Hand-over note after the visit to the grounds-care dealers

The dealers supply councils and contractors who clear snow, grit, leaves and thatch from footpaths and turf. They want a self-propelled walk-behind power broom with a rotary brush. They expect to take 1,500 a year.

What they need:
- A pass at least 800 mm wide. Debris goes ahead or to either side, with the brush angled at least 15 degrees each way.
- Brush sections from dealer stock: rings of 254 mm bore and 610 mm diameter. The brush load is 50 Nm in normal use and 150 Nm in packed snow.
- Brush height set in steps of 5 mm or less over at least 75 mm, because bristles wear.
- The 208 cc, 5 kW engine they already service: 3,600 rpm, 19.05 mm keyed shaft, four bolts on 162 x 80 mm.
- A crawl of 1.5 km/h or less, at least 4 km/h on clear paths, and reverse. Turning must not drag a driven wheel across turf.
- Hold-to-run controls, with no more than 50 N to keep one held. One hand must come free for other controls while working. The brush stops within 3 seconds of release.
- Operators lift the front over kerbs by bearing down on the handles with 200 N a side.
- It travels on a trailer, driven on forwards with the brush straight: 1,250 mm between the boards, 2,200 mm of bed, 170 kg at most.
- Winter work in salt, slush and grit.

Works cost should stay near €1,500, engine included.

The maker is a mid-sized outdoor-equipment works with cutting, forming, welding, machining, coating and assembly. Its suppliers cover forgings, castings, extrusions, sintered parts, plastics, rubber, pressings, gears, springs, hydraulics, heat treatment, galvanising and catalogue drive parts.

# The design

**What the loads come to**

At 200 rpm, 150 Nm on the brush is 150 × 20.9 = 3.1 kW, or 3.9 kW at about 80% through belt and worm. Full push at a crawl adds 840 N × 0.37 m/s = 0.3 kW before losses, so the 5 kW engine covers both. With two thirds of 170 kg on the driven wheels, each carries 560 N. At a grip of 0.75 on a 190 mm radius that is 80 Nm a wheel. For each caster I take a quarter of the weight and double it for a bump: 830 N.

**Turning the drive through a right angle**

The crankshaft points forwards and the brush lies across, so the drive must turn a corner and slow down 18 times. One option is a bevel box with a chain to one end of the brush. It leaves the brush unbroken, but needs two reductions and a chain case beside the bristles, where width is scarce. I choose a worm gearbox in the middle of the brush. A belt from a 90 mm sheave to a 156 mm pulley gives about 2,000 rpm, and the 10:1 worm gives 200. The price is a break in the bristles. The inner sections fan in over the gearbox, yet 20 mm stays open between their unloaded tips.

The worm and bronze wheel are a bought, matched set in an oil bath. The aluminium case is pressure die cast, with 4 mm walls, fins and a cored bearing tunnel. The die is a real outlay at this volume; I accept it for the light case and little machining.

**A brush built from stock rings**

The 254 mm bore could sit on a drum. In 2 mm steel, 774 mm long, that weighs 9.6 kg. Two cores, each of three 25 mm tubes round a 32 mm hub, have under 4 kg of tube, which helps the 170 kg limit. The tubes also drive the rings, whose pins straddle them. Each core takes nine rings at 43 mm pitch.

An M6 class 5.8 bolt drives each core. It shears at about 312 MPa × 20.1 mm² × 25.4 mm = 160 Nm, against 75 Nm when the cores share the load. A jam in one core therefore costs a bolt. But if packed snow loads one core alone, 150 Nm leaves only 6%, so the bolt's size and class must be settled by shear and fatigue tests before release.

**Swinging the head**

The head turns on an upright 16 mm bolt through a 50 x 50 x 3 mm crossbeam. The universal joint sits on the same axis, so the drive follows the head. A single joint at 18 degrees makes the speed ripple by about 5% each way; a double joint would cure that at more cost and length.

A sprung 12 mm pin locks three positions. At full angle one caster stands 600 mm to the side. If it stops the whole 840 N push, the pin sees 840 × 600 / 70 = 7.2 kN, or 64 MPa in shear. The crossbeam bends with 830 N × 534 mm = 443 Nm, which is 73 MPa at the pivot holes.

**Casters between bristles and trailer boards**

The casters stand outside the side arms, 534 mm from the middle. Farther out they use up the trailer's width; farther in they cannot swing past the bristles. This sets the brush at 890 mm over its tips.

Their wheels are 100 mm. When the machine backs off the trailer, both casters can swing outwards, to 2 × (534 + 30 + 50) = 1,228 mm; 125 mm wheels would reach 1,253 mm and rub the boards. The price is that small wheels roll less easily over grit.

Each post slides in a sleeve and is pinned. Plain holes 5 mm apart would run into one another, so the post's holes are 16 mm apart and the sleeve's 19.2 mm. Together they give even steps of 3.2 mm.

**Ground speed without hydraulics**

A hydrostatic drive gives stepless speed, but brings pump, motor, hoses and oil as bought assemblies. The cost aim decides for a friction drive: a cast aluminium disc, swung against a rubber-rimmed wheel that slides on a hexagon shaft. Pressed on with about 300 N, the wheel passes 300 × 0.7 × 0.061 = 13 Nm. The axles need 160 / 16 = 10 Nm before losses.

Two gear stages of 14 and 56 teeth give the 16:1. A selector with a pinned gate holds six forward and two reverse speeds.

A solid axle would scrub turf, and a differential lets one slipping wheel stop the machine. I put a pin clutch on each side instead. A trigger opens it, and that wheel rolls free.

**Two levers and one free hand**

The right lever swings an idler into the slack brush belt. The left one presses the friction disc on. While the left is down, a pawl keeps the right one down; letting go of the left frees both. On release, a spring takes the brush idler off its belt and a pad brakes the pulley.

Held down, the lever has swung its cable to within 9 mm of the pivot's line. The 300 N pull then needs only 300 × 9 / 62 = 44 N at the nearest finger ridge.

**Handles and axles at the kerb**

With 200 N at the end of a grip, the 25 x 2 mm tube carries 100 Nm at its upper joint bolt, or 130 MPa. When the head is lifted, each wheel carries up to 1,030 N, 96 mm outside its bearing. That bends the half axle with 99 Nm. In 19.05 mm C45 it would be 146 MPa, and a bump doubles it: below yield, but more than a turning shaft stands for long. The half axles are therefore 25.4 mm, which makes it 123 MPa in a bump. They run in the same bearings as the brush shaft's ends, carry their gears on a 27 mm hexagon, and fit hubs and a middle tube of 32 mm. The kerb test must cover them.

**Making 1,500 a year**

Frame, arms, hood and covers are laser cut and folded, which needs no press tools. The hood is therefore faceted, in 1.5 mm sheet. The frame and arms are 4 mm, and the deck is S355 with an 8 mm inside bend. The larger welded groups are powder coated afterwards, with threads and seats plugged.

Shafts come from C45 bar. The drive pinions are case hardened. The rims are drawn, because a tubeless tyre needs a round, airtight seat. Console, levers and grips are moulded. Engine, belts, bearings, universal joint, brush rings, casters, tyres and cables are bought.

**Building it up**

1. The welded frame takes the friction wheel, reduction, clutches and half axles, then the disc.
2. Engine, sheave, idlers and traction belt follow, then the head mount with its shaft, and the brush belt.
3. Handles, controls and cables go on before the pan and rear cover, and then the wheels.
4. The crossbeam is hung on its pivot.
5. The brush is built aside round its gearbox and slid into the joint. Arms, casters and hood close the head.

**Check against the brief**

- Pass of 800 mm: met in width, with 890 mm straight and 846 mm at full angle. Straight ahead, the 20 mm gap can leave a strip; at 18 degrees it is covered if the bristles touch the ground over 20 / tan 18° = 62 mm from front to back, which is still to be checked. Will the dealers accept that strip when debris must go ahead?
- Angle: met, 18 degrees each way.
- Stock brush rings and engine: met. The core is 253.2 mm over its tubes for the 254 mm bore; the deck is drilled 162 x 80 mm and the sheave bored 19.05 mm.
- Brush load of 150 Nm: to be tested. I estimate the gearbox at 65 K above the air if it is held there.
- Height: met, 3.2 mm steps at the casters, or 3.7 mm at the brush, over more than 80 mm.
- Speed: met for the crawl, as first is 1.3 km/h, and reverse is provided. Top is 860 rpm × 71/61 / 16 × 1.19 m = 74.4 m/min, or 4.5 km/h before slip. Slip and tyre squash may take a tenth at most, so the 4 km/h must be measured; if it falls short, the 60 mm sheave must grow.
- Turning: met, as the inner wheel is released.
- Free hand: met, by the pawl.
- Holding force: 44 N as drawn, but not yet shown for every machine. It reaches 50 N if the cable runs 10.3 mm from the pivot instead of 9, so the spread of springs and lever stops has to be worked out.
- Stop in 3 seconds: to be tested; I estimate 1.5.
- Kerb lift: missed, and to be tested once changed. The grips take about 520 N off the casters, but a third of 170 kg puts 556 N on them. Grips and their controls 150 mm farther back would take off 400 × 969 / 629 = 616 N; the handles would then need a 3 mm wall, and the machine would be 2,100 mm long. The third is assumed, so the load on the casters must be weighed before that length is fixed. The shift rod and the lever cables must then be laid out anew, because the rod's slope sets the speeds and the cables' slope the 44 N at the levers.
- Trailer: met, 1,130 mm wide, 1,950 mm long, or 2,100 mm with the grips moved back, and 150 kg. When it backs off with both casters swung outwards, it is 1,228 mm wide, which leaves 11 mm a side.
- Salt and slush: to be tested. The driveline under the head mount is open, and its blackened shaft needs oil. The friction wheel needs a grip of 10 / (300 × 0.061) = 0.55, which wet rubber may not give; if it slips, the disc needs better sealing; a stronger spring helps only up to 340 N, where the lever takes almost 50 N to hold.
- Cost: not costed. The friction drive, folded sheet and stock brush rings serve it, but all parts and the die must be priced against the €1,500 before release.

Other trade-offs are the pressed-in bearing studs and the half axles that meet in a floating tube. Strength rests on hand calculation until the kerb and jam tests.

The model below still has the short handles. I hold back its release until they are changed.

design.py (build123d, millimetres) builds the pieces and their assembly, and ends with product, the parts list, where each made piece names the folder of its shop programs. Its other words: bodies: what moves as one, the first standing still; joins: how the copies of a body hold; joints: a tree, each at 0 in the pose drawn; stops: copies that meet at the end of a range; loops: pins that close a linkage; couples: gears, screws, belts and cables; followers: pushed along until they touch; rolls: how it runs on the floor; springs: their two ends; cables: drawn only; order: each copy with the way it comes from, and how far; show: about six seconds of the product at work; along: threaded on before the wire is fixed; pushed: stays until it is moved on; yearly: how many are made in a year; spec: the ratings, loads, sizes and flows of such a product. Part 1 of 5:

FILE: design.py
"""The brush lies along x, the machine travels toward -y, the operator's right is -x."""
from functools import cache
from math import acos, asin, atan, atan2, cos, degrees, dist, hypot, pi, radians, sin, tan

from build123d import *


X, Y, Z = Vector(1, 0, 0), Vector(0, 1, 0), Vector(0, 0, 1)
SIDES = (-1, 1)
CUT = Mode.SUBTRACT


def polar(r, angle, about=(0, 0)):
    return about[0] + r * cos(radians(angle)), about[1] + r * sin(radians(angle))


def heading(a, b):
    return degrees(atan2(b[1] - a[1], b[0] - a[0]))


def toward(a, b, length, left=0):
    return polar(left, heading(a, b) + 90, polar(length, heading(a, b), a))


# ---- Sizes. A pair of numbers is (y, z) unless its comment says otherwise. ----
SHAFT, BRUSH_SHAFT, HEX, HEX_BORE, KEY, BRUSH_KEY = 19.05, 25.4, 22, 22.3, 4.76, 6.35  # 3/4 and 1 inch shafts with their square keys
PIN, HEAVY_WASHER = 6, 4  # ISO 8752 spring pins, DIN 6340 washers
BEARINGS = {SHAFT: (71.5, 67, 52, 28.3), BRUSH_SHAFT: (76, 71, 57, 34)}  # PFL204, PFL205: bolt pitch, width, bulge, inner ring
BEARING_FLANGE, RING_IN, RING_OUT, RING_SCREW = 4, 6, 20, 15
SHOULDER_SCREWS = {8: (13, 5.5, 6, 11), 10: (16, 7, 8, 13), 16: (24, 11, 12, 18)}  # by shoulder diameter: head diameter and height, thread size and length, as ISO 7379
FERRULE_D = 6.5  # the push-in end of a 5 mm cable sheath

# Brush
BRUSH, BRUSH_R = (20, 310), 309
WAFERS, WAFER_PITCH, WAFER_BORE, RING_W, RING_H, WAVES, TUFTS = 9, 43, 254, 13, 13, 3, 156
INNER_SPLAY, OUTER_SPLAY = -38, 14  # the inner wafers lean over the gearbox until they graze the worm shaft, and spread further on the ground; the outer ones let the casters swing round
WAVE, RING_FLOOR, BRISTLE = (WAFER_PITCH - RING_W) / 2, 1.5, 2.6
CORE_X, CORE_L = 46, WAFERS * WAFER_PITCH
CORE_TUBE, CORE_WALL, CORE_HUB, CORE_HUB_WALL, CORE_T = 25, 1.5, 32, 3, 8  # the hub is cold-drawn tube
CORE_R, CORE_ANGLES = (WAFER_BORE - CORE_TUBE) / 2 - 0.4, (66, 186, 306)
SHEAR_X = CORE_X + 4 * WAFER_PITCH  # two rings stand 30 apart here, so that a socket reaches either end of the shear bolt
RETAINER_D, RETAINER_T, RETAINER_SCREW_R, RETAINER_HOLE_R = 290, 3, 75, 105

# Worm gearbox in an oil bath, 10:1, left-handed so that the brush turns against the travel
MODULE, STARTS, WHEEL_TEETH, WORM_D, WORM_DROP, WHEEL_FACE, WHEEL_HUB, WHEEL_KEY, BACKLASH = 3, 3, 30, 36, 65, 22, 36, 34, 0.2
LEAD_ANGLE = degrees(asin(STARTS * MODULE / WORM_D))
LEAD, WHEEL_R = pi * WORM_D * tan(radians(LEAD_ANGLE)), WHEEL_TEETH * MODULE / cos(radians(LEAD_ANGLE)) / 2
DRIVE_Z = BRUSH[1] - WORM_DROP
WORM_HALF, WORM_NECK, WORM_END, WORM_PIN = 22, 27, 36, 30
TUNNEL, WORM_BEARING_W, WORM_RING, WORM_SEAL_W, CIRCLIP_T, CIRCLIP_GROOVE = 47, 14, 28.6, 7, 1.75, (49.5, 1.85)  # 6204-12 bearings, DIN 472 circlips
CIRCLIP_Z = WORM_END + WORM_BEARING_W + 0.1
CASE_WALL, CASE_R, CASE_DEPTH, CASE_FACE, CASE_SEAT, CASE_BOSS, CASE_END, REGISTER, CASE_COVER_T, LUG_T = 4, 55, 23, 29, 20.2, 40, 63, 7, 5, 6
FIN_TOPS, FIN_PITCH, FIN_T, FIN_LOW, FIN_H = (32, 66, 70, 72, 70, 66, 32), 14, 4.2, 112, 38
WHEEL_BUSH, BUSH_FLANGE, WHEEL_BUSH_L, SEAL_W, SEAL_GRIP, O_RING, O_RING_W, O_RING_Z = 31.75, 2, 13.9, 3.2, 0.1, (107, 2), 2.8, 25
CASE_BOLTS, LUG_BOLTS, PLUGS, PLUG_D, PLUG_X = [polar(63, a) for a in (50, 130, 215, 325)], [(76, 44), (78, -14)], (-14, 24), 10, -62  # PLUGS: oil level and breather

# Hood and arms
HOOD_X, HOOD_T, HOOD_FLANGE, PANEL_T = 466.5, 1.5, 26, 2
HOOD = [(358, 408), (354, 442), (184, 669), (-116, 665), (-219, 607), (-214, 591)]
PANEL_LOW = [(-185, 552), (52, 385), (52, 376), (112, 376), (120, 344), (325, 358), (332, 392), (358, 394)]
RIVETS = [toward(HOOD[k], HOOD[k + 1], s, 14) for k, row in enumerate(((14,), (18, 140, 262), (18, 148, 282), (16, 98))) for s in row]
HOOD_SCREWS, DEFLECTOR_X, DEFLECTOR_AT = [(135, 358), (302, 369)], 407, (55, 106)
ARM_X, ARM_T, ARM_TILT, ARM_TOP, ARM_BOTTOM, ARM_LIP = HOOD_X + PANEL_T, 4, 4.8, 54, -40, 16
ARM_OUT = ARM_X + ARM_T
END_BEARING_ANGLE = -35
BEAM, BEAM_W, BEAM_WALL, BEAM_FLANGE_T = (411, 352), 50, 3, 6
BEAM_BOLTS = [(BEAM[0] + u, BEAM[1] + v) for u in (-36, 36) for v in (-30, 30)]
STRAP_T, STRAP_BOLT_X, STRAP_SPACER = 4, 30, 13  # the spacer keeps the bolt from crushing the beam

# Casters
POST_X, POST_Y, POST_W, POST_Z, POST_L, SLEEVE_W, SLEEVE_Z, SLEEVE_L = 534, 86, 25, 123, 277, 32, 262, 126
POST_WALL, SLEEVE_WALL, LOCK_Z, POST_PITCH, SLEEVE_HOLES, STEM_BOLT_Z = 2, 3, 288, 16, 5, 137
SLEEVE_PITCH = POST_PITCH + POST_PITCH / SLEEVE_HOLES  # a vernier, in even steps of 3.2
CASTER_D, CASTER_W, TRAIL = 100, 32, 30  # larger wheels would swing out against the trailer's boards
BRACKET_Z, BRACKET_T, BRACKET_H, POST_TRAVEL = 323.5, 8, 86, (-64, 119)
BRACKET_BOLTS = [(106, BRACKET_Z + s * 27) for s in SIDES]

FRAME_X, FRAME_T, FRONT, REAR, BOTTOM, DECK, BULKHEAD, BULKHEAD_Z = 160, 4, 545, 950, 95, 465, 700, 368
FRAME_OUT, DECK_BEND = FRAME_X + FRAME_T, 2 * FRAME_T  # the deck is S355, which takes a wider bend
FRAME = [(FRONT + FRAME_T, BOTTOM), (850, BOTTOM), (REAR, 195), (REAR, DECK), (FRONT + FRAME_T, DECK)]
MOUNT_SCREWS, PAN_SCREWS, COVER_SCREW = [(570, z) for z in (160, 290, 440)], [(578, 108), (672, 108), toward(FRAME[1], FRAME[2], 46, 13), (936, 310), (936, 410)], (645, 447)
PAN_T, COVER_T, MOUNT_Z, RIB_Y, RIB_H, GROMMET_D = 1.5, 1.5, 126, 780, 30, 10
COVER_H, COVER_RISE, COVER_KNOB_AT = 163, 12, 115

# Head mount
SWING, INDEX_R, PIVOT_D, PIVOT_L, PLATE_T, THRUST_T, BEARING_WEB = 18, 70, 16, 80, 6, 1.5, 488
MOUNT_Y, SHELF_UP = FRONT - FRAME_T, BEAM_W / 2 + PLATE_T + THRUST_T + 0.5
SHELF_TOP, SHELF_UNDER = BEAM[1] + SHELF_UP + PLATE_T, BEAM[1] - SHELF_UP - PLATE_T
LOCK_PIN_Y, LOCK_D, LOCK_LIFT, LOCK_H, LOCK_FOOT, LOCK_COLLAR, BRIDGE_H, BRIDGE_T = BEAM[0] + INDEX_R, 12, 9, 52, 32, 4, 86, 4
YOKE_BORE, YOKE_PIN, YOKE_END, YOKE_KEY = 24, 39, 54, 22

# Belts of 4L section
CRANK_Z, CRANK_END, SHEAVE_Y, SHEAVE_L = DECK + 106, 629, 688, 80
BELT_W, BELT_H, GROOVE_H, GROOVE_ANGLE, RIM_W = 12.7, 8, 12, 19, 20
SHEAVE_ANGLES = (15, 17)  # half angles of the RMA IP-23 grooves for 4L at 60 and 90 mm; the belt's flanks close up to them as it bends, but are drawn as on the straight
TRACTION_Y, BRUSH_BELT_Y, SHEAVE_D, DISC_D, PULLEY_D = 665, 618, (60, 90), 226, 156
IDLER_PIVOT, IDLER_D, IDLER_W, IDLER_T, IDLER_HUB_L = (-105, 395), 60, 24, 5, 49.8  # (x, z)
TRACTION_IDLER, BRUSH_IDLER = (-46, 490), (-58, 497)  # (x, z): for a 4L410 and a 4L420 belt
TRACTION_SPRING_Z, BRUSH_SPRING_Z, IDLER_SEAT, CLUTCH_SWING = 445, 360, 12, 19
IDLER_SLOT = 10  # the brush idler is set so far in or out along its arm, to suit a new or a worn belt
DRAW_ARM, DRAW_TAB, BRAKE_ANGLE, PAD = 60, 13, 165, (22, 17, 4)  # the clutch arm's two tabs; the pad's length, width and thickness
KEEPERS = [polar(PULLEY_D / 2 + 7.5, a, (0, DRIVE_Z)) for a in (235, 305)]  # (x, z): they keep the slack belt in the pulley's groove
IDLER_ENGAGED = polar(dist(IDLER_PIVOT, BRUSH_IDLER), heading(IDLER_PIVOT, BRUSH_IDLER) - CLUTCH_SWING, IDLER_PIVOT)  # it has taken up 20 mm of slack; the belt is drawn so, although it hangs slack at rest
TRACTION_ARM_Y, BRUSH_ARM_Y = TRACTION_Y + IDLER_W / 2 + IDLER_T, BRUSH_BELT_Y - IDLER_W / 2
ENGINE_BOLTS = [(s * 81, BULKHEAD + y) for y in (40, 120) for s in SIDES]  # (x, y): the 162 x 80 base of this engine class
SHIELD_SCREWS, GUIDE_T = [(s * 48, 172) for s in SIDES], 4  # (x, z above the deck)

PINION_TEETH, GEAR_TEETH, SHIFT, GEAR_T, PINION_W, PINION_HUB = 14, 56, 0.3, 12, 15, 36
CENTRES = MODULE * (PINION_TEETH + GEAR_TEETH) / 2
AXLE = (745, 190)
HEX_AXIS, CLUTCH_AXIS = polar(CENTRES, 90, AXLE), polar(CENTRES, 30, AXLE)
FRICTION_D, FRICTION_X, FRICTION_TRAVEL, FRICTION_T, FRICTION_SCREW_R, FORK_X, DISC_GAP = 122, -21, 60, 3, 22, 18, 1.5
DISC_Y, DISC_L, DISC_BEARING = HEX_AXIS[0] - FRICTION_D / 2 - DISC_GAP, 32, (15, 35, 15.9)
DISC_Z = HEX_AXIS[1] + 1  # the disc drops by 1 as it swings onto the friction wheel
SWING_Y, SWING_T, DISC_PIVOT, ROD_D = 644, 5, (614, 135), 12
DISC_STOP_X, DISC_CABLE_X, DISC_STOP_Z = 100, 128, 425  # both outside the traction belt's loop
JOURNAL_END, FIRST_GEAR_X, AXLE_GEAR_X, GEAR_BORE = FRAME_OUT + RING_OUT + 2, 70, 145.6, 22.1
AXLE_TUBE_L, AXLE_HEX, HUB_D, HUB_BORE = 2 * AXLE_GEAR_X - 0.6, 27, 32, 25.55  # wheel hubs and axle tube are 32 x 3.5 tube, reamed and greased

# Steering clutches: three hardened pins reach through a driver on the shaft into the pinion's slotted plate; the collar that draws them carries no torque
DOGS, DOG_D, DOG_L, DOG_R, DOG_X, DOG_TRAVEL, DOG_PLAY, DRIVER_T, DOG_PLATE_T, DOG_HEX = 3, 8, 24, 45, 136.5, 5, 9, 8, 6, 30  # DOG_PLAY: degrees each way
DOG_FIT = DOG_D - 0.03  # an undersize dowel reamer
COLLAR_X, COLLAR_L, COLLAR_LIP, COLLAR_GROOVE, COLLAR_BORE, COLLAR_SEAT = 100, 22, 4, 12, 25.6, (33, 11)
CLUTCH_PINS = (FIRST_GEAR_X - PIN / 2 - 0.4, *(s * x for x in (FIRST_GEAR_X + GEAR_T + PIN / 2, COLLAR_X + COLLAR_L + PIN / 2) for s in SIDES))
STEER_PIVOT, STEER_EYE, STEER_T, STEER_Z, STEER_HUB, STEER_SCREW = (COLLAR_X + COLLAR_LIP + 5.1, 930), (170, -2), 4, 21, 16, (10, 60)  # (x, y)
STEER_FINGER, BRACE_Z, BRACE_T, STOP_T, STOP_W = STEER_PIVOT[1] - CLUTCH_AXIS[0], CLUTCH_AXIS[1] + STEER_SCREW[1] / 2, 8, 4, 150
CABLE_STOPS = [(s * (STEER_PIVOT[0] - STEER_EYE[0]), CLUTCH_AXIS[1] - s * (STEER_Z + STEER_T + 1)) for s in SIDES]  # (x, z): the two cranks cross

# Shift crank
CRANK_D, CRANK_BEND, CRANK_TAP, ROD_BEND, SADDLE_T, SADDLE_FOOT, SADDLE_W, SADDLES = 12, 18, 18, 30, 2, 22, 22, (838, 930)
SMALL_PIN, CRANK_PINS = 3, [SADDLES[1] + s * (SADDLE_W / 2 + 1.7) for s in SIDES]
SHIFT_AXIS = (FRICTION_X + FORK_X, DECK - FRAME_T - CRANK_D / 2 - 0.1)  # (x, z)

# Coil springs: outside diameter, wire, active coils, free length
LOCK_SPRING, IDLER_SPRING, DISC_SPRING, CLUTCH_SPRING = (14, 1.4, 14, 62), (15, 1.8, 12, 66), (16, 2, 12, 66), (32, 2.2, 3.5, 31)
SELECTOR_SPRING, LOCKOUT_SPRING = (16, 2.5, 4, 29), (8, 0.9, 26, 38)
BRUSH_SPRING, BRUSH_SPRING_L, BRUSH_TRAVEL = (16, 2.5, 16, 92), 70, 7.5  # in line with the brush cable: its 300 N set the belt's tension
DRAW_SPRING, DRAW_SPRING_L, DRAW_TRAVEL = (16, 2.5, 12, 68), 66, 20  # in line with the traction cable: it presses the disc on with about 300 N

# Wheels
WHEEL_X, TYRE_D, TYRE_W, LUGS, RIM_T, HUB_X, HUB_L, WHEEL_BOLT_X = 262, 380, 112, 24, 2, 205, 100, 293
RIM = [(0, 1), (42, 1), (86, 20), (88, 44), (102, 44)]  # (r, x) of the sheet's middle
VALVE, VALVE_ANGLE, VALVE_HOLE = toward(RIM[1], RIM[2], 25), 255, 11.5

# Handles and controls
TUBE, TUBE_WALL, BEND_R, HANDLE_X, HANDLE_SLOPE = 25, 2, 50, 245, 60
KNEE, WRIST = (1263, 852), (1418, 935)
HANDLE = [polar(-350, HANDLE_SLOPE, KNEE), KNEE, WRIST, (1655, WRIST[1])]
HANDLE_BOLTS, BOW = [polar(-s, HANDLE_SLOPE, KNEE) for s in (212, 320)], polar(-122, HANDLE_SLOPE, KNEE)
LEG_BOLTS, BRACE_SCREW = [(934, 232), (909, 190)], (900, 448)
LEG = [(FRAME_OUT + TUBE / 2, *toward(*LEG_BOLTS, 66)), (FRAME_OUT + TUBE / 2, *toward(*LEG_BOLTS, -62)),
       (HANDLE_X - TUBE, *polar(-385, HANDLE_SLOPE, KNEE)), (HANDLE_X - TUBE, *BOW)]
GRIP_L, GRIP_D, LEVER_PIVOT, LEVER_UP, LEVER_DOWN, LEVER_EYE = 182, 31, (1440, WRIST[1]), 60, 69, (11, 30)
GRIP_BORE, LEVER_WALL, LEVER_PIN = TUBE - 0.4, 3.5, 5
PLATE_X, CONTROL_T, WEB, WEB_Z = HANDLE_X - TUBE / 2, 3, (1300, 1348), 890
CONTROL_BOLTS = [toward(KNEE, WRIST, s) for s in (24, 128)]
TRIGGER_PIVOT, TRIGGER_W, TRIGGER_PULL, TRIGGER_EYE = (1452, 898), 19.6, 24.5, (10, -20)
THUMB_PIVOT, THUMB_T, THUMB_EYE = (1408, 878), 4, (-24, 18)
LOCKOUT_X, LOCKOUT_T, CAM_R, CAM_LIFT, CATCH_ANGLE, PAWL_L, PAWL_SWING = 218, 4, 18, 4.5, 236, 33, 8  # the left lever's cam lets a pawl drop behind the right lever's catch
PAWL_ANGLE = heading(TRIGGER_PIVOT, LEVER_PIVOT) + degrees(asin((CAM_R + CAM_LIFT + 0.02) / dist(TRIGGER_PIVOT, LEVER_PIVOT)))
SELECTOR, SELECTOR_X, SELECTOR_T, GATE_T, GATE_R, KNOB_Z = (1328, 835), -118, 4, 4, 95, 1000
SELECTOR_WASHER, SELECTOR_STOPS, SELECTOR_TILT, SELECTOR_SCREW, KNOB_PIN_Z = 1.6, (-25, 26), 2.2, 35, 6
GATE_X, GATE_ANGLES = SELECTOR_X - SELECTOR_WASHER - GATE_T, (-24, -19, 0, 5, 10, 15, 20, 25)  # two reverse and six forward speeds
BALL_STAND, BALL_REACH, GATE_PIN, GATE_HOLE, GATE_DEPTH = 16, 30, 5, 5.5, 3.2  # the selector is pushed sideways to draw its pin from the gate
SHIFT_ROD = [(SELECTOR_X - BALL_STAND, 1380, 785), (-115, 1318, 666), (-138, 1005, 402)]
SHIFT_CRANK = [(SHIFT_AXIS[0], HEX_AXIS[0] + 20, HEX_AXIS[1] - 5), (SHIFT_AXIS[0], 805, HEX_AXIS[1] - 5), (SHIFT_AXIS[0], 805, SHIFT_AXIS[1]),
               (SHIFT_AXIS[0], SHIFT_ROD[2][1], SHIFT_AXIS[1]), (SHIFT_AXIS[0], *SHIFT_ROD[2][1:]), (SHIFT_ROD[2][0] + BALL_STAND, *SHIFT_ROD[2][1:])]
CONSOLE, CONSOLE_WALL, LID, LID_R, LID_Z, LID_T = (SELECTOR[0], 800), 3, (88, -14), (114, 88), 152, 2.5  # LID: (x, y) on the console
CONSOLE_BOSSES, LID_SCREWS = [(x, y) for x in (-52, 140) for y in (-20, 40)], [(LID[0] + s * 38, LID[1] - 70) for s in SIDES]
CANISTER, CANISTER_D, CLIP_X, CLIP_T = (1250, 683), 56, 68, 0.6
ANCHOR_T, ANCHOR_LEG, ANCHOR_EYE, ANCHOR_PITCH = 4, 26, 20, 17
LEG_CLIP, LEG_CLIP_D, LEG_CLIP_REACH = Vector(LEG[1]) + (Vector(LEG[2]) - Vector(LEG[1])).normalized() * 110, 5, 40


# ---- Features ----
def at(point, direction, x_dir=None):
    """The place at point whose z axis has that direction."""
    return Plane(Vector(point), x_dir or (Y if abs(Vector(direction).X) > 0.9 else X), direction).location


def across(x, point, way=1, angle=0):
    """A place on a cross shaft at (y, z), turned by angle from +y toward +z."""
    return at((x, *point), X * way, Vector(0, *polar(1, angle)))


def pair(x, points, way=1, angle=0):
    """Places on the right side, then on the left; way 1 looks outward."""
    return [across(s * x, p, s * way, angle) for s in SIDES for p in points]


def side(datum, x=0):
    """A plane to sketch on in the product's (y, z), for a piece whose origin lies at datum."""
    return Plane((x, -datum[0], -datum[1]), Y, X)


def slab(plane, outline, t, r=0, mode=Mode.ADD, taper=0):
    clockwise = sum(a[0] * b[1] - a[1] * b[0] for a, b in zip(outline, [*outline[1:], outline[0]])) < 0
    with BuildSketch(plane) as s:
        Polygon(*outline[::-1 if clockwise else 1], align=None)
        if r:
            fillet(s.vertices(), r)
    extrude(s.sketch, t, dir=plane.z_dir, taper=taper, mode=mode)


def block(plane, centre, w, h, t, r=0, mode=Mode.ADD):
    slab(plane, [(centre[0] + u * w / 2, centre[1] + v * h / 2) for u, v in ((-1, -1), (1, -1), (1, 1), (-1, 1))], t, r, mode)


def rounds(plane, points, d, t, mode=Mode.ADD):
    with BuildSketch(plane) as s, Locations(*points):
        Circle(d / 2)
    extrude(s.sketch, t, dir=plane.z_dir, mode=mode)


def holes(plane, points, d, reach=1000):
    rounds(plane.offset(-reach), points, d, 2 * reach, CUT)


def spin(outline, mode=Mode.ADD, r=0):
    """Revolves an (r, z) outline about z."""
    with BuildSketch(Plane.XZ) as s:
        Polygon(*outline, align=None)
        if r:
            fillet([v for v in s.vertices() if v.X > 0], r)
    revolve(s.sketch, Axis.Z, mode=mode)


def stepped(steps, z=0, edge=0.5):
    """The (r, z) skin of (diameter, length) steps from z upward, chamfered at both ends."""
    skin = []
    for d, length in steps:
        skin += [(d / 2, z), (d / 2, z := z + length)]
    (r0, z0), (r1, z1) = skin[0], skin[-1]
    return [(r0 - edge, z0), (r0, z0 + edge), *skin[1:-1], (r1, z1 - edge), (r1 - edge, z1)] if edge else skin


def turn(skin, bore=0):
    spin([(bore / 2, skin[0][1]), *skin, (bore / 2, skin[-1][1])])


def hexagon(af, z, length, mode=Mode.ADD):
    slab(Plane.XY.offset(z), [polar(af / 2 / cos(pi / 6), 60 * k) for k in range(6)], length, mode=mode)


def strip(plane, middle, t, width, r=None):
    """A folded strip about its middle line, to both sides of plane; the bends' inside radius is t."""
    with BuildSketch(plane) as s:
        with BuildLine():
            FilletPolyline(*middle, radius=(r or t) + t / 2)
        trace(line_width=t)
    extrude(s.sketch, width / 2, both=True)


def flange(plane, a, b, angle, outline, t):
    """Folds a flange off the edge a-b of the sheet that lies on plane, right of that edge; outline: (along, out), or a plain depth."""
    start, end, length = plane.from_local_coords(a), plane.from_local_coords(b), dist(a, b)
    root = Plane(start, end - start, plane.z_dir)
    hinge = Axis(start + root.z_dir * (2 * t if angle > 0 else -t), root.x_dir * (1 if angle > 0 else -1))
    cut = Face(Wire.make_polygon([start, end, end + root.z_dir * t, start + root.z_dir * t]))
    add(Solid.revolve(cut, abs(angle), hinge))
    turned = lambda v: v.rotate(Axis((0, 0, 0), hinge.direction), abs(angle))
    leaf = Plane(hinge.position + turned(start - hinge.position), root.x_dir, turned(root.z_dir))
    slab(leaf, [(0, 0), *(outline if isinstance(outline, list) else [(0, outline), (length, outline)]), (length, 0)], t)
    return leaf

def bent(points, d, r, wall=0):
    with BuildLine() as path:
        FilletPolyline(*points, radius=r)
    with BuildSketch(Plane(points[0], z_dir=Vector(points[1]) - Vector(points[0]))) as s:
        Circle(d / 2)
        if wall:
            Circle(d / 2 - wall, mode=CUT)
    sweep(s.sketch, path.line)


def mirrored(half):
    return [*half, *((-u, v) for u, v in half[::-1])]


def about(datum, points):
    return [tuple(v - u for u, v in zip(datum, p)) for p in points]

def teeth(count, shift=0, helix=0, proud=0):
    """An involute wheel's outline at 20 degrees, with a tooth on +x."""
    r, press = count * MODULE / cos(radians(helix)) / 2, atan(tan(radians(20)) / cos(radians(helix)))
    base, tip, root, inv = r * cos(press), r + MODULE * (1 + shift) + proud, r - MODULE * (1.25 - shift), lambda a: tan(a) - a
    half = lambda q: degrees((pi / 2 + 2 * shift * tan(radians(20))) / count - BACKLASH / 2 / r + inv(press) - inv(acos(base / q)))
    foot = max(base, root + 0.3 * MODULE)
    flank = [(q, half(q)) for q in (foot + (tip - foot) * k / 4 for k in range(5))]
    toe = flank[0][1] + degrees(0.1 * MODULE / root)
    with BuildLine() as tooth:
        for s in SIDES:
            Line(polar(root, s * toe), polar(foot, s * flank[0][1]))
            Spline(*(polar(q, s * h) for q, h in flank))
        ThreePointArc(*(polar(tip, s * flank[-1][1]) for s in (-1, 0, 1)))
        Line(polar(root, toe), polar(root, 360 / count - toe))
    return Face(Wire([e.rotate(Axis.Z, 360 * k / count) for k in range(count) for e in tooth.edges()]))


def keyway(bore, key, z, length):
    block(Plane.XY.offset(z), ((bore + key) / 4 + 0.05, 0), (bore + key) / 2 + 0.1, key, length, mode=CUT)


def keyseat(bore, key, z, length):
    with BuildSketch(Plane.YZ.offset((bore - key) / 2)) as s, Locations((0, z)):
        SlotOverall(length, key, rotation=90)
    extrude(s.sketch, key, mode=CUT)


def vee(d, z, angle=GROOVE_ANGLE):
    """The (r, z) skin of a 4L belt groove."""
    floor = BELT_W / 2 - GROOVE_H * tan(radians(angle))
    return [(d / 2, z - BELT_W / 2), (d / 2 - GROOVE_H, z - floor), (d / 2 - GROOVE_H, z + floor), (d / 2, z + BELT_W / 2)]


def bolt_pair(centre, angle, size=SHAFT):
    return [polar(s * BEARINGS[size][0] / 2, angle, centre) for s in SIDES]


def bearing_seat(plane, centre, angle, size=SHAFT, d=8):
    holes(plane, [centre], BEARINGS[size][2] + 0.2)  # it pilots the housing
    holes(plane, bolt_pair(centre, angle, size), d)


CHASSIS_BEARINGS = [(HEX_AXIS, 0, SHAFT), (CLUTCH_AXIS, 90, SHAFT), (AXLE, 0, BRUSH_SHAFT)]


# ---- Brush head ----
def make_hood():
    half, plane = HOOD_X - 2 * HOOD_T, side(BRUSH)
    turns = [0, *((heading(b, c) - heading(a, b)) % 360 for a, b, c in zip(HOOD, HOOD[1:], HOOD[2:])), 0]
    ways = [heading(a, b) for a, b in zip(HOOD, HOOD[1:])]
    middle = [polar(HOOD_T / 2 / cos(radians(t / 2)), w + 90 + t / 2, p) for p, w, t in zip(HOOD, [ways[0], *ways], turns)]
    with BuildPart() as p:
        strip(plane, middle, HOOD_T, 2 * half)
        for k, (a, b) in enumerate(zip(HOOD[:4], HOOD[1:])):
            facet = Plane(plane.from_local_coords(a), X, Vector(0, *polar(1, ways[k] + 90)))
            first, last = (2 * HOOD_T * tan(radians(t / 2)) + HOOD_T * bool(t) for t in turns[k:k + 2])
            lean0, lean1 = (HOOD_FLANGE * tan(radians(t / 2)) for t in turns[k:k + 2])
            length, end, lean1 = dist(a, b) - first - last, dist(a, b) - last, min(lean1, 12)
            flange(facet, (-half, first), (-half, end), 90, [(lean0, HOOD_FLANGE), (length - lean1, HOOD_FLANGE)], HOOD_T)
            flange(facet, (half, end), (half, first), 90, [(lean1, HOOD_FLANGE), (length - lean0, HOOD_FLANGE)], HOOD_T)
        holes(facet, [(x, s) for x in (-DEFLECTOR_X, 0, DEFLECTOR_X) for s in DEFLECTOR_AT], 6, 3)
        holes(plane, RIVETS, 4.1)
    return p.part


def make_end_panel():
    with BuildPart() as p:
        slab(side(BRUSH), HOOD[1:5] + PANEL_LOW, PANEL_T, 3)
        holes(side(BRUSH), RIVETS, 4.1)
        holes(side(BRUSH), HOOD_SCREWS, 8.75)  # for M6 clinch nuts
    return p.part


def make_arm(hand):
    web = Plane((min(hand, 0) * ARM_T, 0, 0), Vector(0, *polar(1, ARM_TILT)), X)
    plane, lip = side(BRUSH), lambda length: [(14, ARM_LIP), (length - 8, ARM_LIP)]
    with BuildPart() as p:
        slab(web, [(-50, ARM_TOP), (478, ARM_TOP), (470, ARM_BOTTOM), (16, ARM_BOTTOM), (0, 0), (-50, 10)], ARM_T, 5)
        flange(web, (-44, ARM_TOP), (455, ARM_TOP), 90 * hand, lip(499), ARM_T)
        flange(web, (455, ARM_BOTTOM), (50, ARM_BOTTOM), 90 * hand, lip(405), ARM_T)
        bearing_seat(plane, BRUSH, END_BEARING_ANGLE, BRUSH_SHAFT, 9)
        holes(plane, BEAM_BOLTS + BRACKET_BOLTS, 11)
        holes(plane, HOOD_SCREWS, 7)
        holes(plane, [(y + 30, z + 4) for y, z in BEAM_BOLTS[2:]], 9)
    return p.part


def square_tube(w, wall, z, length):
    block(Plane.XY.offset(z), (0, 0), w, w, length, wall + 1)
    block(Plane.XY.offset(z), (0, 0), w - 2 * wall, w - 2 * wall, length, 1, CUT)


def make_crossbeam():
    half = ARM_X - BEAM_FLANGE_T
    with BuildPart() as p:
        square_tube(BEAM_W, BEAM_WALL, -half, 2 * half)
        holes(Plane.XZ, [(0, 0)], PIVOT_D + 1)
        holes(Plane.YZ, [(0, STRAP_BOLT_X)], 9)
        rounds(Plane.YZ, [(0, STRAP_BOLT_X)], STRAP_SPACER + 0.5, BEAM_W, CUT)
    return p.part


def make_beam_flange():
    with BuildPart() as p:
        block(side(BEAM), BEAM, 100, 88, BEAM_FLANGE_T, 8)
        holes(side(BEAM), BEAM_BOLTS, 11)
        holes(side(BEAM), [BEAM], 30)
    return p.part


def make_pivot_plate():
    ear = 105  # the ears meet the mount plate at full swing
    wide = (MOUNT_Y - BEAM[0] - 0.1 - ear * cos(radians(SWING))) / sin(radians(SWING))
    with BuildPart() as p:
        slab(Plane.XY, [(-40, -22), (40, -22), (wide, ear - 20), (wide, ear), (-wide, ear), (-wide, ear - 20)], PLATE_T)
        holes(Plane.XY, [(0, 0)], PIVOT_D + 0.4)
        holes(Plane.XY, [polar(INDEX_R, 90 + a) for a in (-SWING, 0, SWING)], LOCK_D + 0.6)
    return p.part


def make_torque_strap():  # keeps the gear case from turning with the brush
    plane, end = side(BRUSH), BEAM[0] - BEAM_W / 2 - 2 * STRAP_T
    upper, lower = [(BRUSH[0] + u, BRUSH[1] + v) for u, v in LUG_BOLTS]
    with BuildPart() as p:
        slab(plane, [polar(17, 135, upper), polar(14, 70, upper), (end, BEAM[1] + 18), (end, BEAM[1] - 18), polar(14, -60, lower), polar(17, -135, lower)], STRAP_T)
        foot = flange(plane, (end, BEAM[1] + 18), (end, BEAM[1] - 18), 90, 36, STRAP_T)
        holes(foot, [(18, STRAP_BOLT_X - 2 * STRAP_T)], 9, STRAP_T)
        holes(plane, [upper, lower], 9)
    return p.part


def make_caster_bracket():
    web = 4 + (BRACKET_T - SLEEVE_W) / 2
    with BuildPart() as p:
        strip(Plane.XY, [(BRACKET_T / 2, BRACKET_BOLTS[0][0] + 16 - POST_Y), (BRACKET_T / 2, web), (POST_X - SLEEVE_W / 2 - ARM_OUT, web)], BRACKET_T, BRACKET_H, 10)
        holes(side((POST_Y, BRACKET_Z)), BRACKET_BOLTS, 11)
    return p.part


def make_sleeve():
    with BuildPart() as p:
        square_tube(SLEEVE_W, SLEEVE_WALL, 0, SLEEVE_L)
        holes(Plane.XZ, [(0, LOCK_Z - SLEEVE_Z + k * SLEEVE_PITCH) for k in range(SLEEVE_HOLES)], 6.6)
    return p.part


def make_post():
    with BuildPart() as p:
        square_tube(POST_W, POST_WALL, 0, POST_L)
        holes(Plane.XZ, [(0, STEM_BOLT_Z - POST_Z), *((0, LOCK_Z - POST_Z + k * POST_PITCH) for k in range(-5, 6))], 6.6)
    return p.part


BRUSH_SHAFT_HALF = ARM_X + RING_IN


def make_brush_shaft():
    with BuildPart() as p:
        turn(stepped([(BRUSH_SHAFT, 2 * BRUSH_SHAFT_HALF)], -BRUSH_SHAFT_HALF, 1))
        keyseat(BRUSH_SHAFT, BRUSH_KEY, 0, WHEEL_KEY)
        holes(Plane.XZ, [(0, s * SHEAR_X) for s in SIDES], 6.2)
    return p.part


def make_core_flange():
    with BuildPart() as p:
        rounds(Plane.XY, [(0, 0)], RETAINER_D, RETAINER_T)
        holes(Plane.XY, [(0, 0)], BRUSH_SHAFT + 0.6)
        holes(Plane.XY, [polar(78, a) for a in (60, 180, 300)], 84)
    return p.part


def make_tube(d, bore, length, hole_at=None):
    with BuildPart() as p:
        turn(stepped([(d, length)], 0, 0), bore)
        if hole_at:
            holes(Plane.XZ, [(0, hole_at)], 6.2)
    return p.part


def make_core_hub():
    return make_tube(CORE_HUB, CORE_HUB - 2 * CORE_HUB_WALL, CORE_L - CORE_T, SHEAR_X - CORE_X)


def make_core_plate():
    with BuildPart() as p:
        slab(Plane.XY, [polar(v, a + 90, polar(u, a)) for a in (0, 120, 240) for u, v in ((45, -24), (CORE_R - 6, -14), (CORE_R - 6, 14), (45, 24))], CORE_T)
        holes(Plane.XY, [polar(CORE_R, a) for a in (0, 120, 240)], CORE_TUBE + 0.2)
        holes(Plane.XY, [polar(RETAINER_SCREW_R, a) for a in (0, 120, 240)], 8)
        holes(Plane.XY, [(0, 0)], BRUSH_SHAFT + 0.6)
    return p.part


def make_retainer():
    with BuildPart() as p:
        rounds(Plane.XY, [(0, 0)], RETAINER_D, RETAINER_T)
        holes(Plane.XY, [(0, 0)], BRUSH_SHAFT + 1)
        for r, d, angle in ((RETAINER_SCREW_R, 9, 0), (RETAINER_HOLE_R, 22, 0), (66, 6, 60)):
            holes(Plane.XY, [polar(r, angle + a) for a in (0, 120, 240)], d)
    return p.part


def wave(angle):
    return WAVE * cos(radians(WAVES * angle))


def wavy_band(r0, r1, width, mode=Mode.ADD):
    edges = [Edge.make_spline([Vector(*polar(r, a), wave(a) - width / 2) for a in range(0, 360, 5)], periodic=True) for r in (r0, r1)]
    add(Solid.extrude(Face.make_surface_from_curves(*edges), Z * width), mode=mode)


def make_wafer_ring():
    with BuildPart() as p:
        wavy_band(WAFER_BORE / 2, WAFER_BORE / 2 + RING_H, RING_W)
        for s in SIDES:
            rounds(Plane.YZ.offset(CORE_R - 3), [(s * (CORE_TUBE / 2 + 3.1), wave(7))], 6, 19)
        wavy_band(WAFER_BORE / 2 + RING_FLOOR, WAFER_BORE / 2 + 2 * RING_H, RING_W - 2, CUT)
    return p.part


@cache
def make_bristles(splay=0):
    """One wafer's bristles, three to a tuft; those at the ends of a core fan out by splay."""
    root, scatter, tufts = WAFER_BORE / 2 + RING_FLOOR + 0.02, lambda k: sin(k * k * 0.7), []
    for k in range(TUFTS):
        angle, comb = 360 * (k + 0.15 * scatter(k)) / TUFTS, []
        for j in (-1, 0, 1):
            tip = BRUSH_R - 7 + 7 * scatter(3 * k + j)
            lean = (-0.45 if splay < 0 else 0.45) * wave(angle) + 9 * j + 2.5 * scatter(5 * k + j + 9) + (splay + j * abs(splay)) / 2
            foot = wave(angle) + 3.3 * j
            comb += [(root + RING_H, foot - BRISTLE / 2), (tip, lean - BRISTLE / 2), (tip, lean + BRISTLE / 2), (root + RING_H, foot + BRISTLE / 2)]
        plane = Plane((0, 0, 0), Vector(polar(1, angle)), Vector(polar(1, angle - 90))).offset(-BRISTLE / 2)
        outline = [(root, comb[0][1]), *comb, (root, comb[-1][1])]
        tufts.append(Solid.extrude(Face(Wire.make_polygon([plane.from_local_coords(q) for q in outline])), plane.z_dir * BRISTLE))
    return Compound(tufts)


# ---- Worm gearbox ----
def barrel(skin, y=-WORM_DROP):
    """Revolves an (x, r) skin about an axis that lies along the worm's."""
    return Pos(0, y) * Solid.revolve(Face(Wire.make_polygon([(skin[0][0], 0), *skin, (skin[-1][0], 0)])), 360, Axis.X)


def cored_tunnel(end):
    return barrel([(min(end, 0), TUNNEL / 2 - 1.7 + 0.02 * max(-end, 0)), (max(end, 0), TUNNEL / 2 - 1.7 + 0.02 * max(end, 0))])


def cored_plugs():
    return [barrel([(-CASE_END - 3, 4.4), (-52, 3.9)], y) for y in PLUGS]


def cored_boss():
    return make_turned([(WHEEL_BUSH / 2 - 0.3, CASE_SEAT - 1), (WHEEL_BUSH / 2 - 1.1, CASE_BOSS)])


def cored_drum(stock):
    return make_turned([(CASE_R - 0.4, -CASE_FACE - 1), (CASE_R - 1.6, CASE_DEPTH), (22, CASE_DEPTH), (21.7, CASE_SEAT - stock)])


def gear_case_casting(stock=0):
    """The case as cast, with stock on its joint face and thrust face; it is parted through the worm's axis."""
    # The die's R1 fillets are not drawn
    outer, low, under = CASE_R + CASE_WALL, -CASE_FACE - stock, Plane((0, 0, 0), -X, -Z)
    with BuildPart() as p:
        turn([(outer - 0.6, low), (outer, 0), (outer - 0.6, CASE_DEPTH + CASE_WALL), (22, CASE_DEPTH + CASE_WALL), (21.5, CASE_BOSS)])
        add(barrel([(-CASE_END - 0.6, 18), (-CASE_END, TUNNEL / 2 + 4.5), (CASE_END, TUNNEL / 2 + 4.5), (CASE_END + 0.6, 18)]))
        add([barrel([(PLUG_X - 0.3, 2), (PLUG_X, 8.5), (-44, 8.5)], y) for y in PLUGS])
        for k, top in enumerate(FIN_TOPS):
            x = (k - len(FIN_TOPS) // 2) * FIN_PITCH
            for plane, y0, y1, height in ((Plane.XY, -FIN_LOW, top, FIN_H), (under, -FIN_LOW, 2 - WORM_DROP, FIN_H), (under, 0, top, CASE_FACE - 2)):
                slab(plane, [(x - FIN_T / 2, y0), (x + FIN_T / 2, y0), (x + FIN_T / 2, y1), (x - FIN_T / 2, y1)], height, taper=1.5)
        slab(under, [(-38, -25), (-89, -25), (-89, 56), (-38, 56)], LUG_T, 6, taper=2)
        add([Pos(q) * make_turned([(5.8, low), (6.4, 0)]) for q in CASE_BOLTS])
        add([cored_drum(stock), cored_boss(), *(cored_tunnel(s * (CASE_END + 1)) for s in SIDES), *cored_plugs()], mode=CUT)
        add([Pos(q) * make_turned([(2.4, low), (1.8, 0)]) for q in CASE_BOLTS], mode=CUT)
    return p.part


def make_gear_case():  # the tunnel is bored through in one pass, and the cover's register in one set-up with the bush's seat
    with BuildPart() as p:
        add(gear_case_casting())
        spin([(0, -CASE_FACE), (CASE_R + 1.5 * tan(pi / 6), -CASE_FACE), (CASE_R, 1.5 - CASE_FACE), (CASE_R, REGISTER - CASE_FACE), (0, REGISTER - CASE_FACE)], CUT)
        rounds(Plane.XY, [(0, 0)], WHEEL_BUSH, CASE_BOSS, CUT)
        holes(Plane.YZ, [(-WORM_DROP, 0)], TUNNEL)
        for s in SIDES:
            rounds(Plane.YZ.offset(s * CIRCLIP_Z), [(-WORM_DROP, 0)], CIRCLIP_GROOVE[0], s * CIRCLIP_GROOVE[1], CUT)
        rounds(Plane.XY.offset(-CASE_FACE), CASE_BOLTS, 6, 13, CUT)
        rounds(Plane.XY.offset(-CASE_FACE), CASE_BOLTS, 5, 15.5, CUT)
        holes(Plane.XY, LUG_BOLTS, 9)
        rounds(Plane.YZ.offset(PLUG_X - 1), [(y, 0) for y in PLUGS], PLUG_D, 22, CUT)
    return p.part


SPIGOT_R, SPIGOT_END = CASE_R - 0.04, CASE_FACE - REGISTER + 0.2


def gear_cover_casting(stock=0):
    face = CASE_FACE - stock
    with BuildPart() as p:
        with BuildSketch(Plane.XY.offset(face)):
            Circle(CASE_R + CASE_WALL)
            with Locations(*CASE_BOLTS):
                Circle(7.5)
        extrude(amount=CASE_COVER_T + stock, taper=2)
        turn([(SPIGOT_R + 0.6 * stock, SPIGOT_END), (SPIGOT_R + stock, face)])
        spin([(0, SPIGOT_END), (CASE_R - 4, SPIGOT_END), (CASE_R - 4.5, CASE_FACE), (0, CASE_FACE)], CUT)
        turn([(21.4, CASE_SEAT - stock), (22, CASE_FACE), (21.5, CASE_BOSS)])
        add(cored_boss(), mode=CUT)
    return p.part


def make_gear_cover():
    with BuildPart() as p:
        add(gear_cover_casting())
        add(make_round([(2 * CASE_R + 2, O_RING_W)], O_RING_Z - O_RING_W / 2, O_RING[0]), mode=CUT)
        holes(Plane.XY, [(0, 0)], WHEEL_BUSH)
        holes(Plane.XY, CASE_BOLTS, 6.6)
    return p.part


WORM_SKIN = stepped([(WORM_NECK, WORM_END - WORM_HALF), (WORM_D + 2 * MODULE, 2 * WORM_HALF), (WORM_NECK, WORM_END - WORM_HALF)], -WORM_END)
WORM_ROOT, WORM_FLANK = WORM_D / 2 - 1.25 * MODULE, degrees(atan(tan(radians(20)) / cos(radians(LEAD_ANGLE))))
WORM_GAP = LEAD / STARTS / 2 + BACKLASH - 2.5 * MODULE * tan(radians(WORM_FLANK))


def make_worm():
    flare = 8 * tan(radians(WORM_FLANK))
    section = Face(Wire.make_polygon([(WORM_ROOT + r, 0, s * (WORM_GAP / 2 + w)) for r, w, s in ((0, 0, -1), (8, flare, -1), (8, flare, 1), (0, 0, 1))]))
    groove = Solid.sweep(section, Edge.make_helix(LEAD, LEAD, WORM_ROOT, lefthand=True), is_frenet=True)
    with BuildPart() as p:
        turn(WORM_SKIN, SHAFT + 0.02)
        for k in range(-2 * STARTS, STARTS):
            add(Pos(0, 0, k * LEAD / STARTS) * groove, mode=CUT)
        holes(Plane.YZ, [(0, -WORM_PIN)], PIN)
    return p.part


def make_worm_wheel():  # plunge hobbed by its maker, so that its flanks wrap the worm and touch along a line; they are drawn as helices
    twist, throat = -degrees(WHEEL_FACE * tan(radians(LEAD_ANGLE)) / WHEEL_R), WORM_D / 2 - MODULE
    start = Pos(0, 0, -WHEEL_FACE / 2) * Rot(0, 0, -twist / 2) * teeth(WHEEL_TEETH, (WORM_DROP - WORM_D / 2 - WHEEL_R) / MODULE, LEAD_ANGLE, 1)
    with BuildPart() as p:
        add(Solid.extrude_linear_with_rotation(start, (0, 0, 0), Z * WHEEL_FACE, twist))
        Torus(WORM_DROP, throat, rotation=(0, 0, 180 / WHEEL_TEETH), mode=CUT)
        turn(stepped([(44, WHEEL_HUB)], -WHEEL_HUB / 2))
        holes(Plane.XY, [(0, 0)], BRUSH_SHAFT + 0.02)
        keyway(BRUSH_SHAFT, BRUSH_KEY, -WHEEL_HUB / 2, WHEEL_HUB)
    return p.part


WORM_SHAFT = (-CIRCLIP_Z - 2, BEAM[0] - BRUSH[0] - YOKE_BORE - 2)
WORM_SEATS = [(SHAFT + 0.01, -2 * WORM_SHAFT[0]), (SHAFT - 0.02, sum(WORM_SHAFT))]
WORM_KEY_Z = WORM_SHAFT[1] - YOKE_KEY / 2 - 3


def make_worm_shaft():
    with BuildPart() as p:
        turn(stepped(WORM_SEATS, WORM_SHAFT[0], 1))
        holes(Plane.YZ, [(0, -WORM_PIN)], PIN)
        keyseat(SHAFT, KEY, WORM_KEY_Z, YOKE_KEY)
    return p.part

# ---- Head mount ----
def make_mount_plate():
    x = FRAME_OUT + FRAME_T / 2 + 0.2
    with BuildPart() as p:
        strip(Plane.XY.offset((DECK - 1 + MOUNT_Z) / 2 - DRIVE_Z), [(-x, 41), (-x, FRAME_T / 2), (x, FRAME_T / 2), (x, 41)], FRAME_T, DECK - 1 - MOUNT_Z)
        bearing_seat(Plane.XZ, (0, 0), 0)
        holes(Plane.XZ, about((0, DRIVE_Z), KEEPERS), 8.4)
        holes(side((MOUNT_Y, DRIVE_Z)), MOUNT_SCREWS, 9)
    return p.part

def make_shelf():
    back = MOUNT_Y - BEAM[0]
    with BuildPart() as p:
        slab(Plane.XY, [(-24, -24), (24, -24), (140, back - 20), (140, back), (-140, back), (-140, back - 20)], PLATE_T, 4)
        holes(Plane.XY, [(0, 0)], PIVOT_D + 0.3)
        holes(Plane.XY, [(0, INDEX_R)], LOCK_D + 0.6)
        holes(Plane.XY, [(s * LOCK_FOOT, INDEX_R) for s in SIDES], 6)
    return p.part


def make_bearing_bracket():
    depth, low, high = MOUNT_Y - BEARING_WEB, -40, SHELF_UNDER - DRIVE_Z
    with BuildPart() as p:
        strip(Plane.XY.offset((low + high) / 2), [(-64, depth), (-64, FRAME_T / 2), (64, FRAME_T / 2), (64, depth)], FRAME_T, high - low)
        bearing_seat(Plane.XZ, (0, 0), 0)
    return p.part


def make_hat(inside, height, foot, width, hole=0):
    """A strap with two feet: the lock pin's housing, and the shift crank's saddles."""
    x, low, high = (inside + SADDLE_T) / 2, SADDLE_T / 2, height + SADDLE_T / 2
    with BuildPart() as p:
        strip(Plane.XZ, [(-foot - 9, low), (-x, low), (-x, high), (x, high), (x, low), (foot + 9, low)], SADDLE_T, width)
        holes(Plane.XY, [(s * foot, 0) for s in SIDES], 6.6)
        if hole:
            holes(Plane.XY, [(0, 0)], hole)
    return p.part


def make_lock_housing():
    return make_hat(28, LOCK_H, LOCK_FOOT, 26, 7.4)


def make_lock_bridge():  # the lock cable's sheath stands on it
    x, low, high = 16.5 + BRIDGE_T / 2, BRIDGE_T / 2, BRIDGE_H + BRIDGE_T / 2
    with BuildPart() as p:
        strip(Plane.XZ, [(LOCK_FOOT + 9, low), (x, low), (x, high), (-10, high)], BRIDGE_T, 26)
        holes(Plane.XY, [(LOCK_FOOT, 0)], 6.6)
        holes(Plane.XY, [(0, 0)], FERRULE_D)
    return p.part


def make_saddle():
    return make_hat(CRANK_D + 0.4, CRANK_D + 0.3, SADDLE_FOOT, SADDLE_W)


LOCK_PIN_SKIN = stepped([(LOCK_D, 14), (18, LOCK_COLLAR), (10, LOCK_H - LOCK_COLLAR - LOCK_LIFT), (7, 25)], -14, 1)
LOCK_EYE = LOCK_H + 10


def make_lock_pin():
    with BuildPart() as p:
        turn(LOCK_PIN_SKIN)
        holes(Plane.YZ, [(0, LOCK_EYE)], 3)
    return p.part


DRIVESHAFT = (YOKE_BORE + 2, BRUSH_BELT_Y + RIM_W / 2 - BEAM[0])
PULLEY_HUB, PULLEY_SCREW, PULLEY_KEY = 42, 32, 32


def make_driveshaft():
    with BuildPart() as p:
        turn(stepped([(SHAFT, DRIVESHAFT[1] - DRIVESHAFT[0])], DRIVESHAFT[0], 1))
        holes(Plane.YZ, [(0, YOKE_PIN)], PIN)
        keyseat(SHAFT, KEY, DRIVESHAFT[1] - PULLEY_HUB / 2, PULLEY_KEY)
    return p.part


def dished(d, groove, rim, hub_r, hub, web):
    """The (r, z) section of a cast pulley, from the face of its flat side round to the end of its hub."""
    return [(d / 2, 0), *vee(d, groove), (d / 2, rim), (d / 2 - 17, rim), (d / 2 - 19, web), (hub_r + 2, web), (hub_r, hub)]


def dish_corners(part, skin):
    return part.edges().filter_by_position(Axis.Z, skin[-2][1], skin[-2][1]).filter_by(GeomType.CIRCLE).filter_by(lambda e: e.radius < skin[-3][0] + 1)


DISH_R = 3
PULLEY_SKIN = dished(PULLEY_D, RIM_W / 2, RIM_W, 19, PULLEY_HUB, 8)
DISC_SKIN = dished(DISC_D, DISC_Y - TRACTION_Y, DISC_Y - TRACTION_Y + RIM_W / 2, 25, DISC_L, 10)
DISC_SEAT = DISC_L - DISC_BEARING[2]


def make_brush_pulley():
    with BuildPart() as p:
        turn(PULLEY_SKIN, SHAFT)
        fillet(dish_corners(p, PULLEY_SKIN), DISH_R)
        keyway(SHAFT, KEY, 0, PULLEY_HUB)
        rounds(Plane.YZ, [(0, PULLEY_SCREW)], 6, 25, CUT)
    return p.part


# ---- Chassis ----
SPRING_STUDS = [(TRACTION_ARM_Y - IDLER_T / 2, TRACTION_SPRING_Z), (BRUSH_ARM_Y - IDLER_T / 2, BRUSH_SPRING_Z)]
BRUSH_CABLE = (BRUSH_ARM_Y - IDLER_T - DRAW_TAB, IDLER_PIVOT[1] - DRAW_ARM)


def make_side_plate():
    plane = side(AXLE)
    with BuildPart() as p:
        slab(plane, FRAME, FRAME_T, 4)
        for centre, angle, size in CHASSIS_BEARINGS:
            bearing_seat(plane, centre, angle, size)
        holes(plane, [*LEG_BOLTS, *MOUNT_SCREWS, BRACE_SCREW], 9)
        holes(plane, SPRING_STUDS, 8)
        holes(plane, [BRUSH_CABLE], FERRULE_D)
        holes(plane, PAN_SCREWS, 5.5)
        holes(plane, [COVER_SCREW], 8.75)  # for an M6 clinch nut
        holes(plane, [DISC_PIVOT], ROD_D + 0.3)
    return p.part


def make_deck():
    top, wall = Plane.XY.offset(-FRAME_T), Plane.XZ.shift_origin((0, 0, -DECK))
    with BuildPart() as p:
        strip(side((BULKHEAD, DECK)), [(REAR, DECK - FRAME_T / 2), (BULKHEAD + FRAME_T / 2, DECK - FRAME_T / 2), (BULKHEAD + FRAME_T / 2, BULKHEAD_Z)], FRAME_T, 2 * FRAME_X, DECK_BEND)
        holes(top, about((0, BULKHEAD), ENGINE_BOLTS), 9)
        holes(top, [(SHIFT_AXIS[0] + s * SADDLE_FOOT, y - BULKHEAD) for y in SADDLES for s in SIDES], 6.6)
        holes(wall, [IDLER_PIVOT], 12.5)
        holes(wall, [(DISC_STOP_X, DISC_STOP_Z)], 8)
        holes(wall, [(DISC_CABLE_X, DISC_STOP_Z)], FERRULE_D)
    return p.part


def make_deck_rib():
    with BuildPart() as p:
        block(Plane.XZ, (0, -RIB_H / 2), 2 * FRAME_X, RIB_H, PLATE_T)
    return p.part


def make_cable_stop():
    low, high = FRAME[2][1] + 2 - BRACE_Z, BRACE_T
    with BuildPart() as p:
        block(Plane.XZ, (0, (low + high) / 2), STOP_W, high - low, STOP_T, 2)
        holes(Plane.XZ, about((0, BRACE_Z), CABLE_STOPS), FERRULE_D)
    return p.part


def make_frame_brace():
    with BuildPart() as p:
        block(Plane.XY, (0, REAR - STOP_T - 13 - STEER_PIVOT[1]), 2 * FRAME_X, 26, BRACE_T)
        holes(Plane.XY, [(s * STEER_PIVOT[0], 0) for s in SIDES], 8)
    return p.part


PAN_HALF = FRAME_X - 0.3 - 2 * PAN_T


def pan_ears(plane, start, end):
    flange(plane, (-PAN_HALF, start), (-PAN_HALF, end), 90, 19, PAN_T)
    flange(plane, (PAN_HALF, end), (PAN_HALF, start), 90, 19, PAN_T)


def make_pan():  # no cable passes through it
    plane, knee = side(AXLE), (FRAME[1][0], BOTTOM + PAN_T / 2)
    with BuildPart() as p:
        strip(plane, [(FRONT + 2, MOUNT_Z - 2), (FRONT + 2, knee[1]), knee, polar(dist(*FRAME[1:3]) - 3, 45, knee)], PAN_T, 2 * PAN_HALF)
        pan_ears(Plane((0, -AXLE[0], BOTTOM - AXLE[1])), PAN_SCREWS[0][0] - 16, PAN_SCREWS[1][0] + 14)
        pan_ears(Plane(plane.from_local_coords(polar(PAN_T / 2, -45, knee)), X, Z - Y), 30, 62)
        holes(plane, PAN_SCREWS[:3], 3.7)
    return p.part


def make_rear_cover():  # its notches are open, so that it comes off with the cables hooked up
    back, low, high, notch = Plane((0, 0, -DECK), X, -Y), FRAME[2][1] + 1, DECK - FRAME_T - 1, BRACE_Z + BRACE_T + 2
    with BuildPart() as p:
        slab(back, mirrored([(STOP_W / 2 + 2, notch), (STOP_W / 2 + 2, low), (PAN_HALF, low), (PAN_HALF, high)]), PAN_T)
        pan_ears(back, PAN_SCREWS[3][1] - 20, PAN_SCREWS[4][1] + 20)
        holes(side((REAR, DECK)), PAN_SCREWS[3:], 3.7)
        block(back, SHIFT_AXIS, 18, 22, PAN_T, 4, CUT)
        holes(back, [(DISC_CABLE_X, DISC_STOP_Z)], GROMMET_D, 3)
        block(back, (DISC_CABLE_X, high), 5.5, 2 * (high - DISC_STOP_Z), PAN_T, mode=CUT)
    return p.part


COVER_KNOB = at((0, MOUNT_Y + COVER_T, DECK + COVER_H), (0, *polar(1, 90 + COVER_RISE))) * Pos(0, COVER_KNOB_AT, 2 * COVER_T)


def make_belt_cover():
    low, high, height, depth, rise, t = FRAME_OUT - COVER_T + 0.2, 83, COVER_H, 150, COVER_RISE, COVER_T
    slope, length = degrees(atan2(low - high, height)), hypot(low - high, height)
    climb, tab = depth * tan(radians(rise)), (60, depth - 30)
    with BuildPart() as p:
        slab(Plane.XZ, [(-low, 0), (-high, height), (high, height), (low, 0)], t)
        narrow = climb * tan(radians(slope))
        flange(Plane.XZ, (t - high, height), (high - t, height), rise - 90, [(narrow, hypot(depth, climb)), (2 * (high - t) - narrow, hypot(depth, climb))], t)
        reach = length - t + climb / cos(radians(slope))
        right = flange(Plane.XZ, (-low, 0), toward((-low, 0), (-high, height), length - t), -90, [(0, depth), (reach, depth)], t)
        left = flange(Plane.XZ, toward((low, 0), (high, height), length - t), (low, 0), -90, [(length - t - reach, depth), (length - t, depth)], t)
        flange(right, (0, tab[0]), (0, tab[1]), -slope, 30, t)
        flange(left, (length - t, tab[1]), (length - t, tab[0]), -slope, 30, t)
        holes(side((MOUNT_Y, DECK)), [COVER_SCREW], 7)
        holes(Plane(Pos(0, -MOUNT_Y, -DECK) * COVER_KNOB), [(0, 0)], 7, 5)
    return p.part
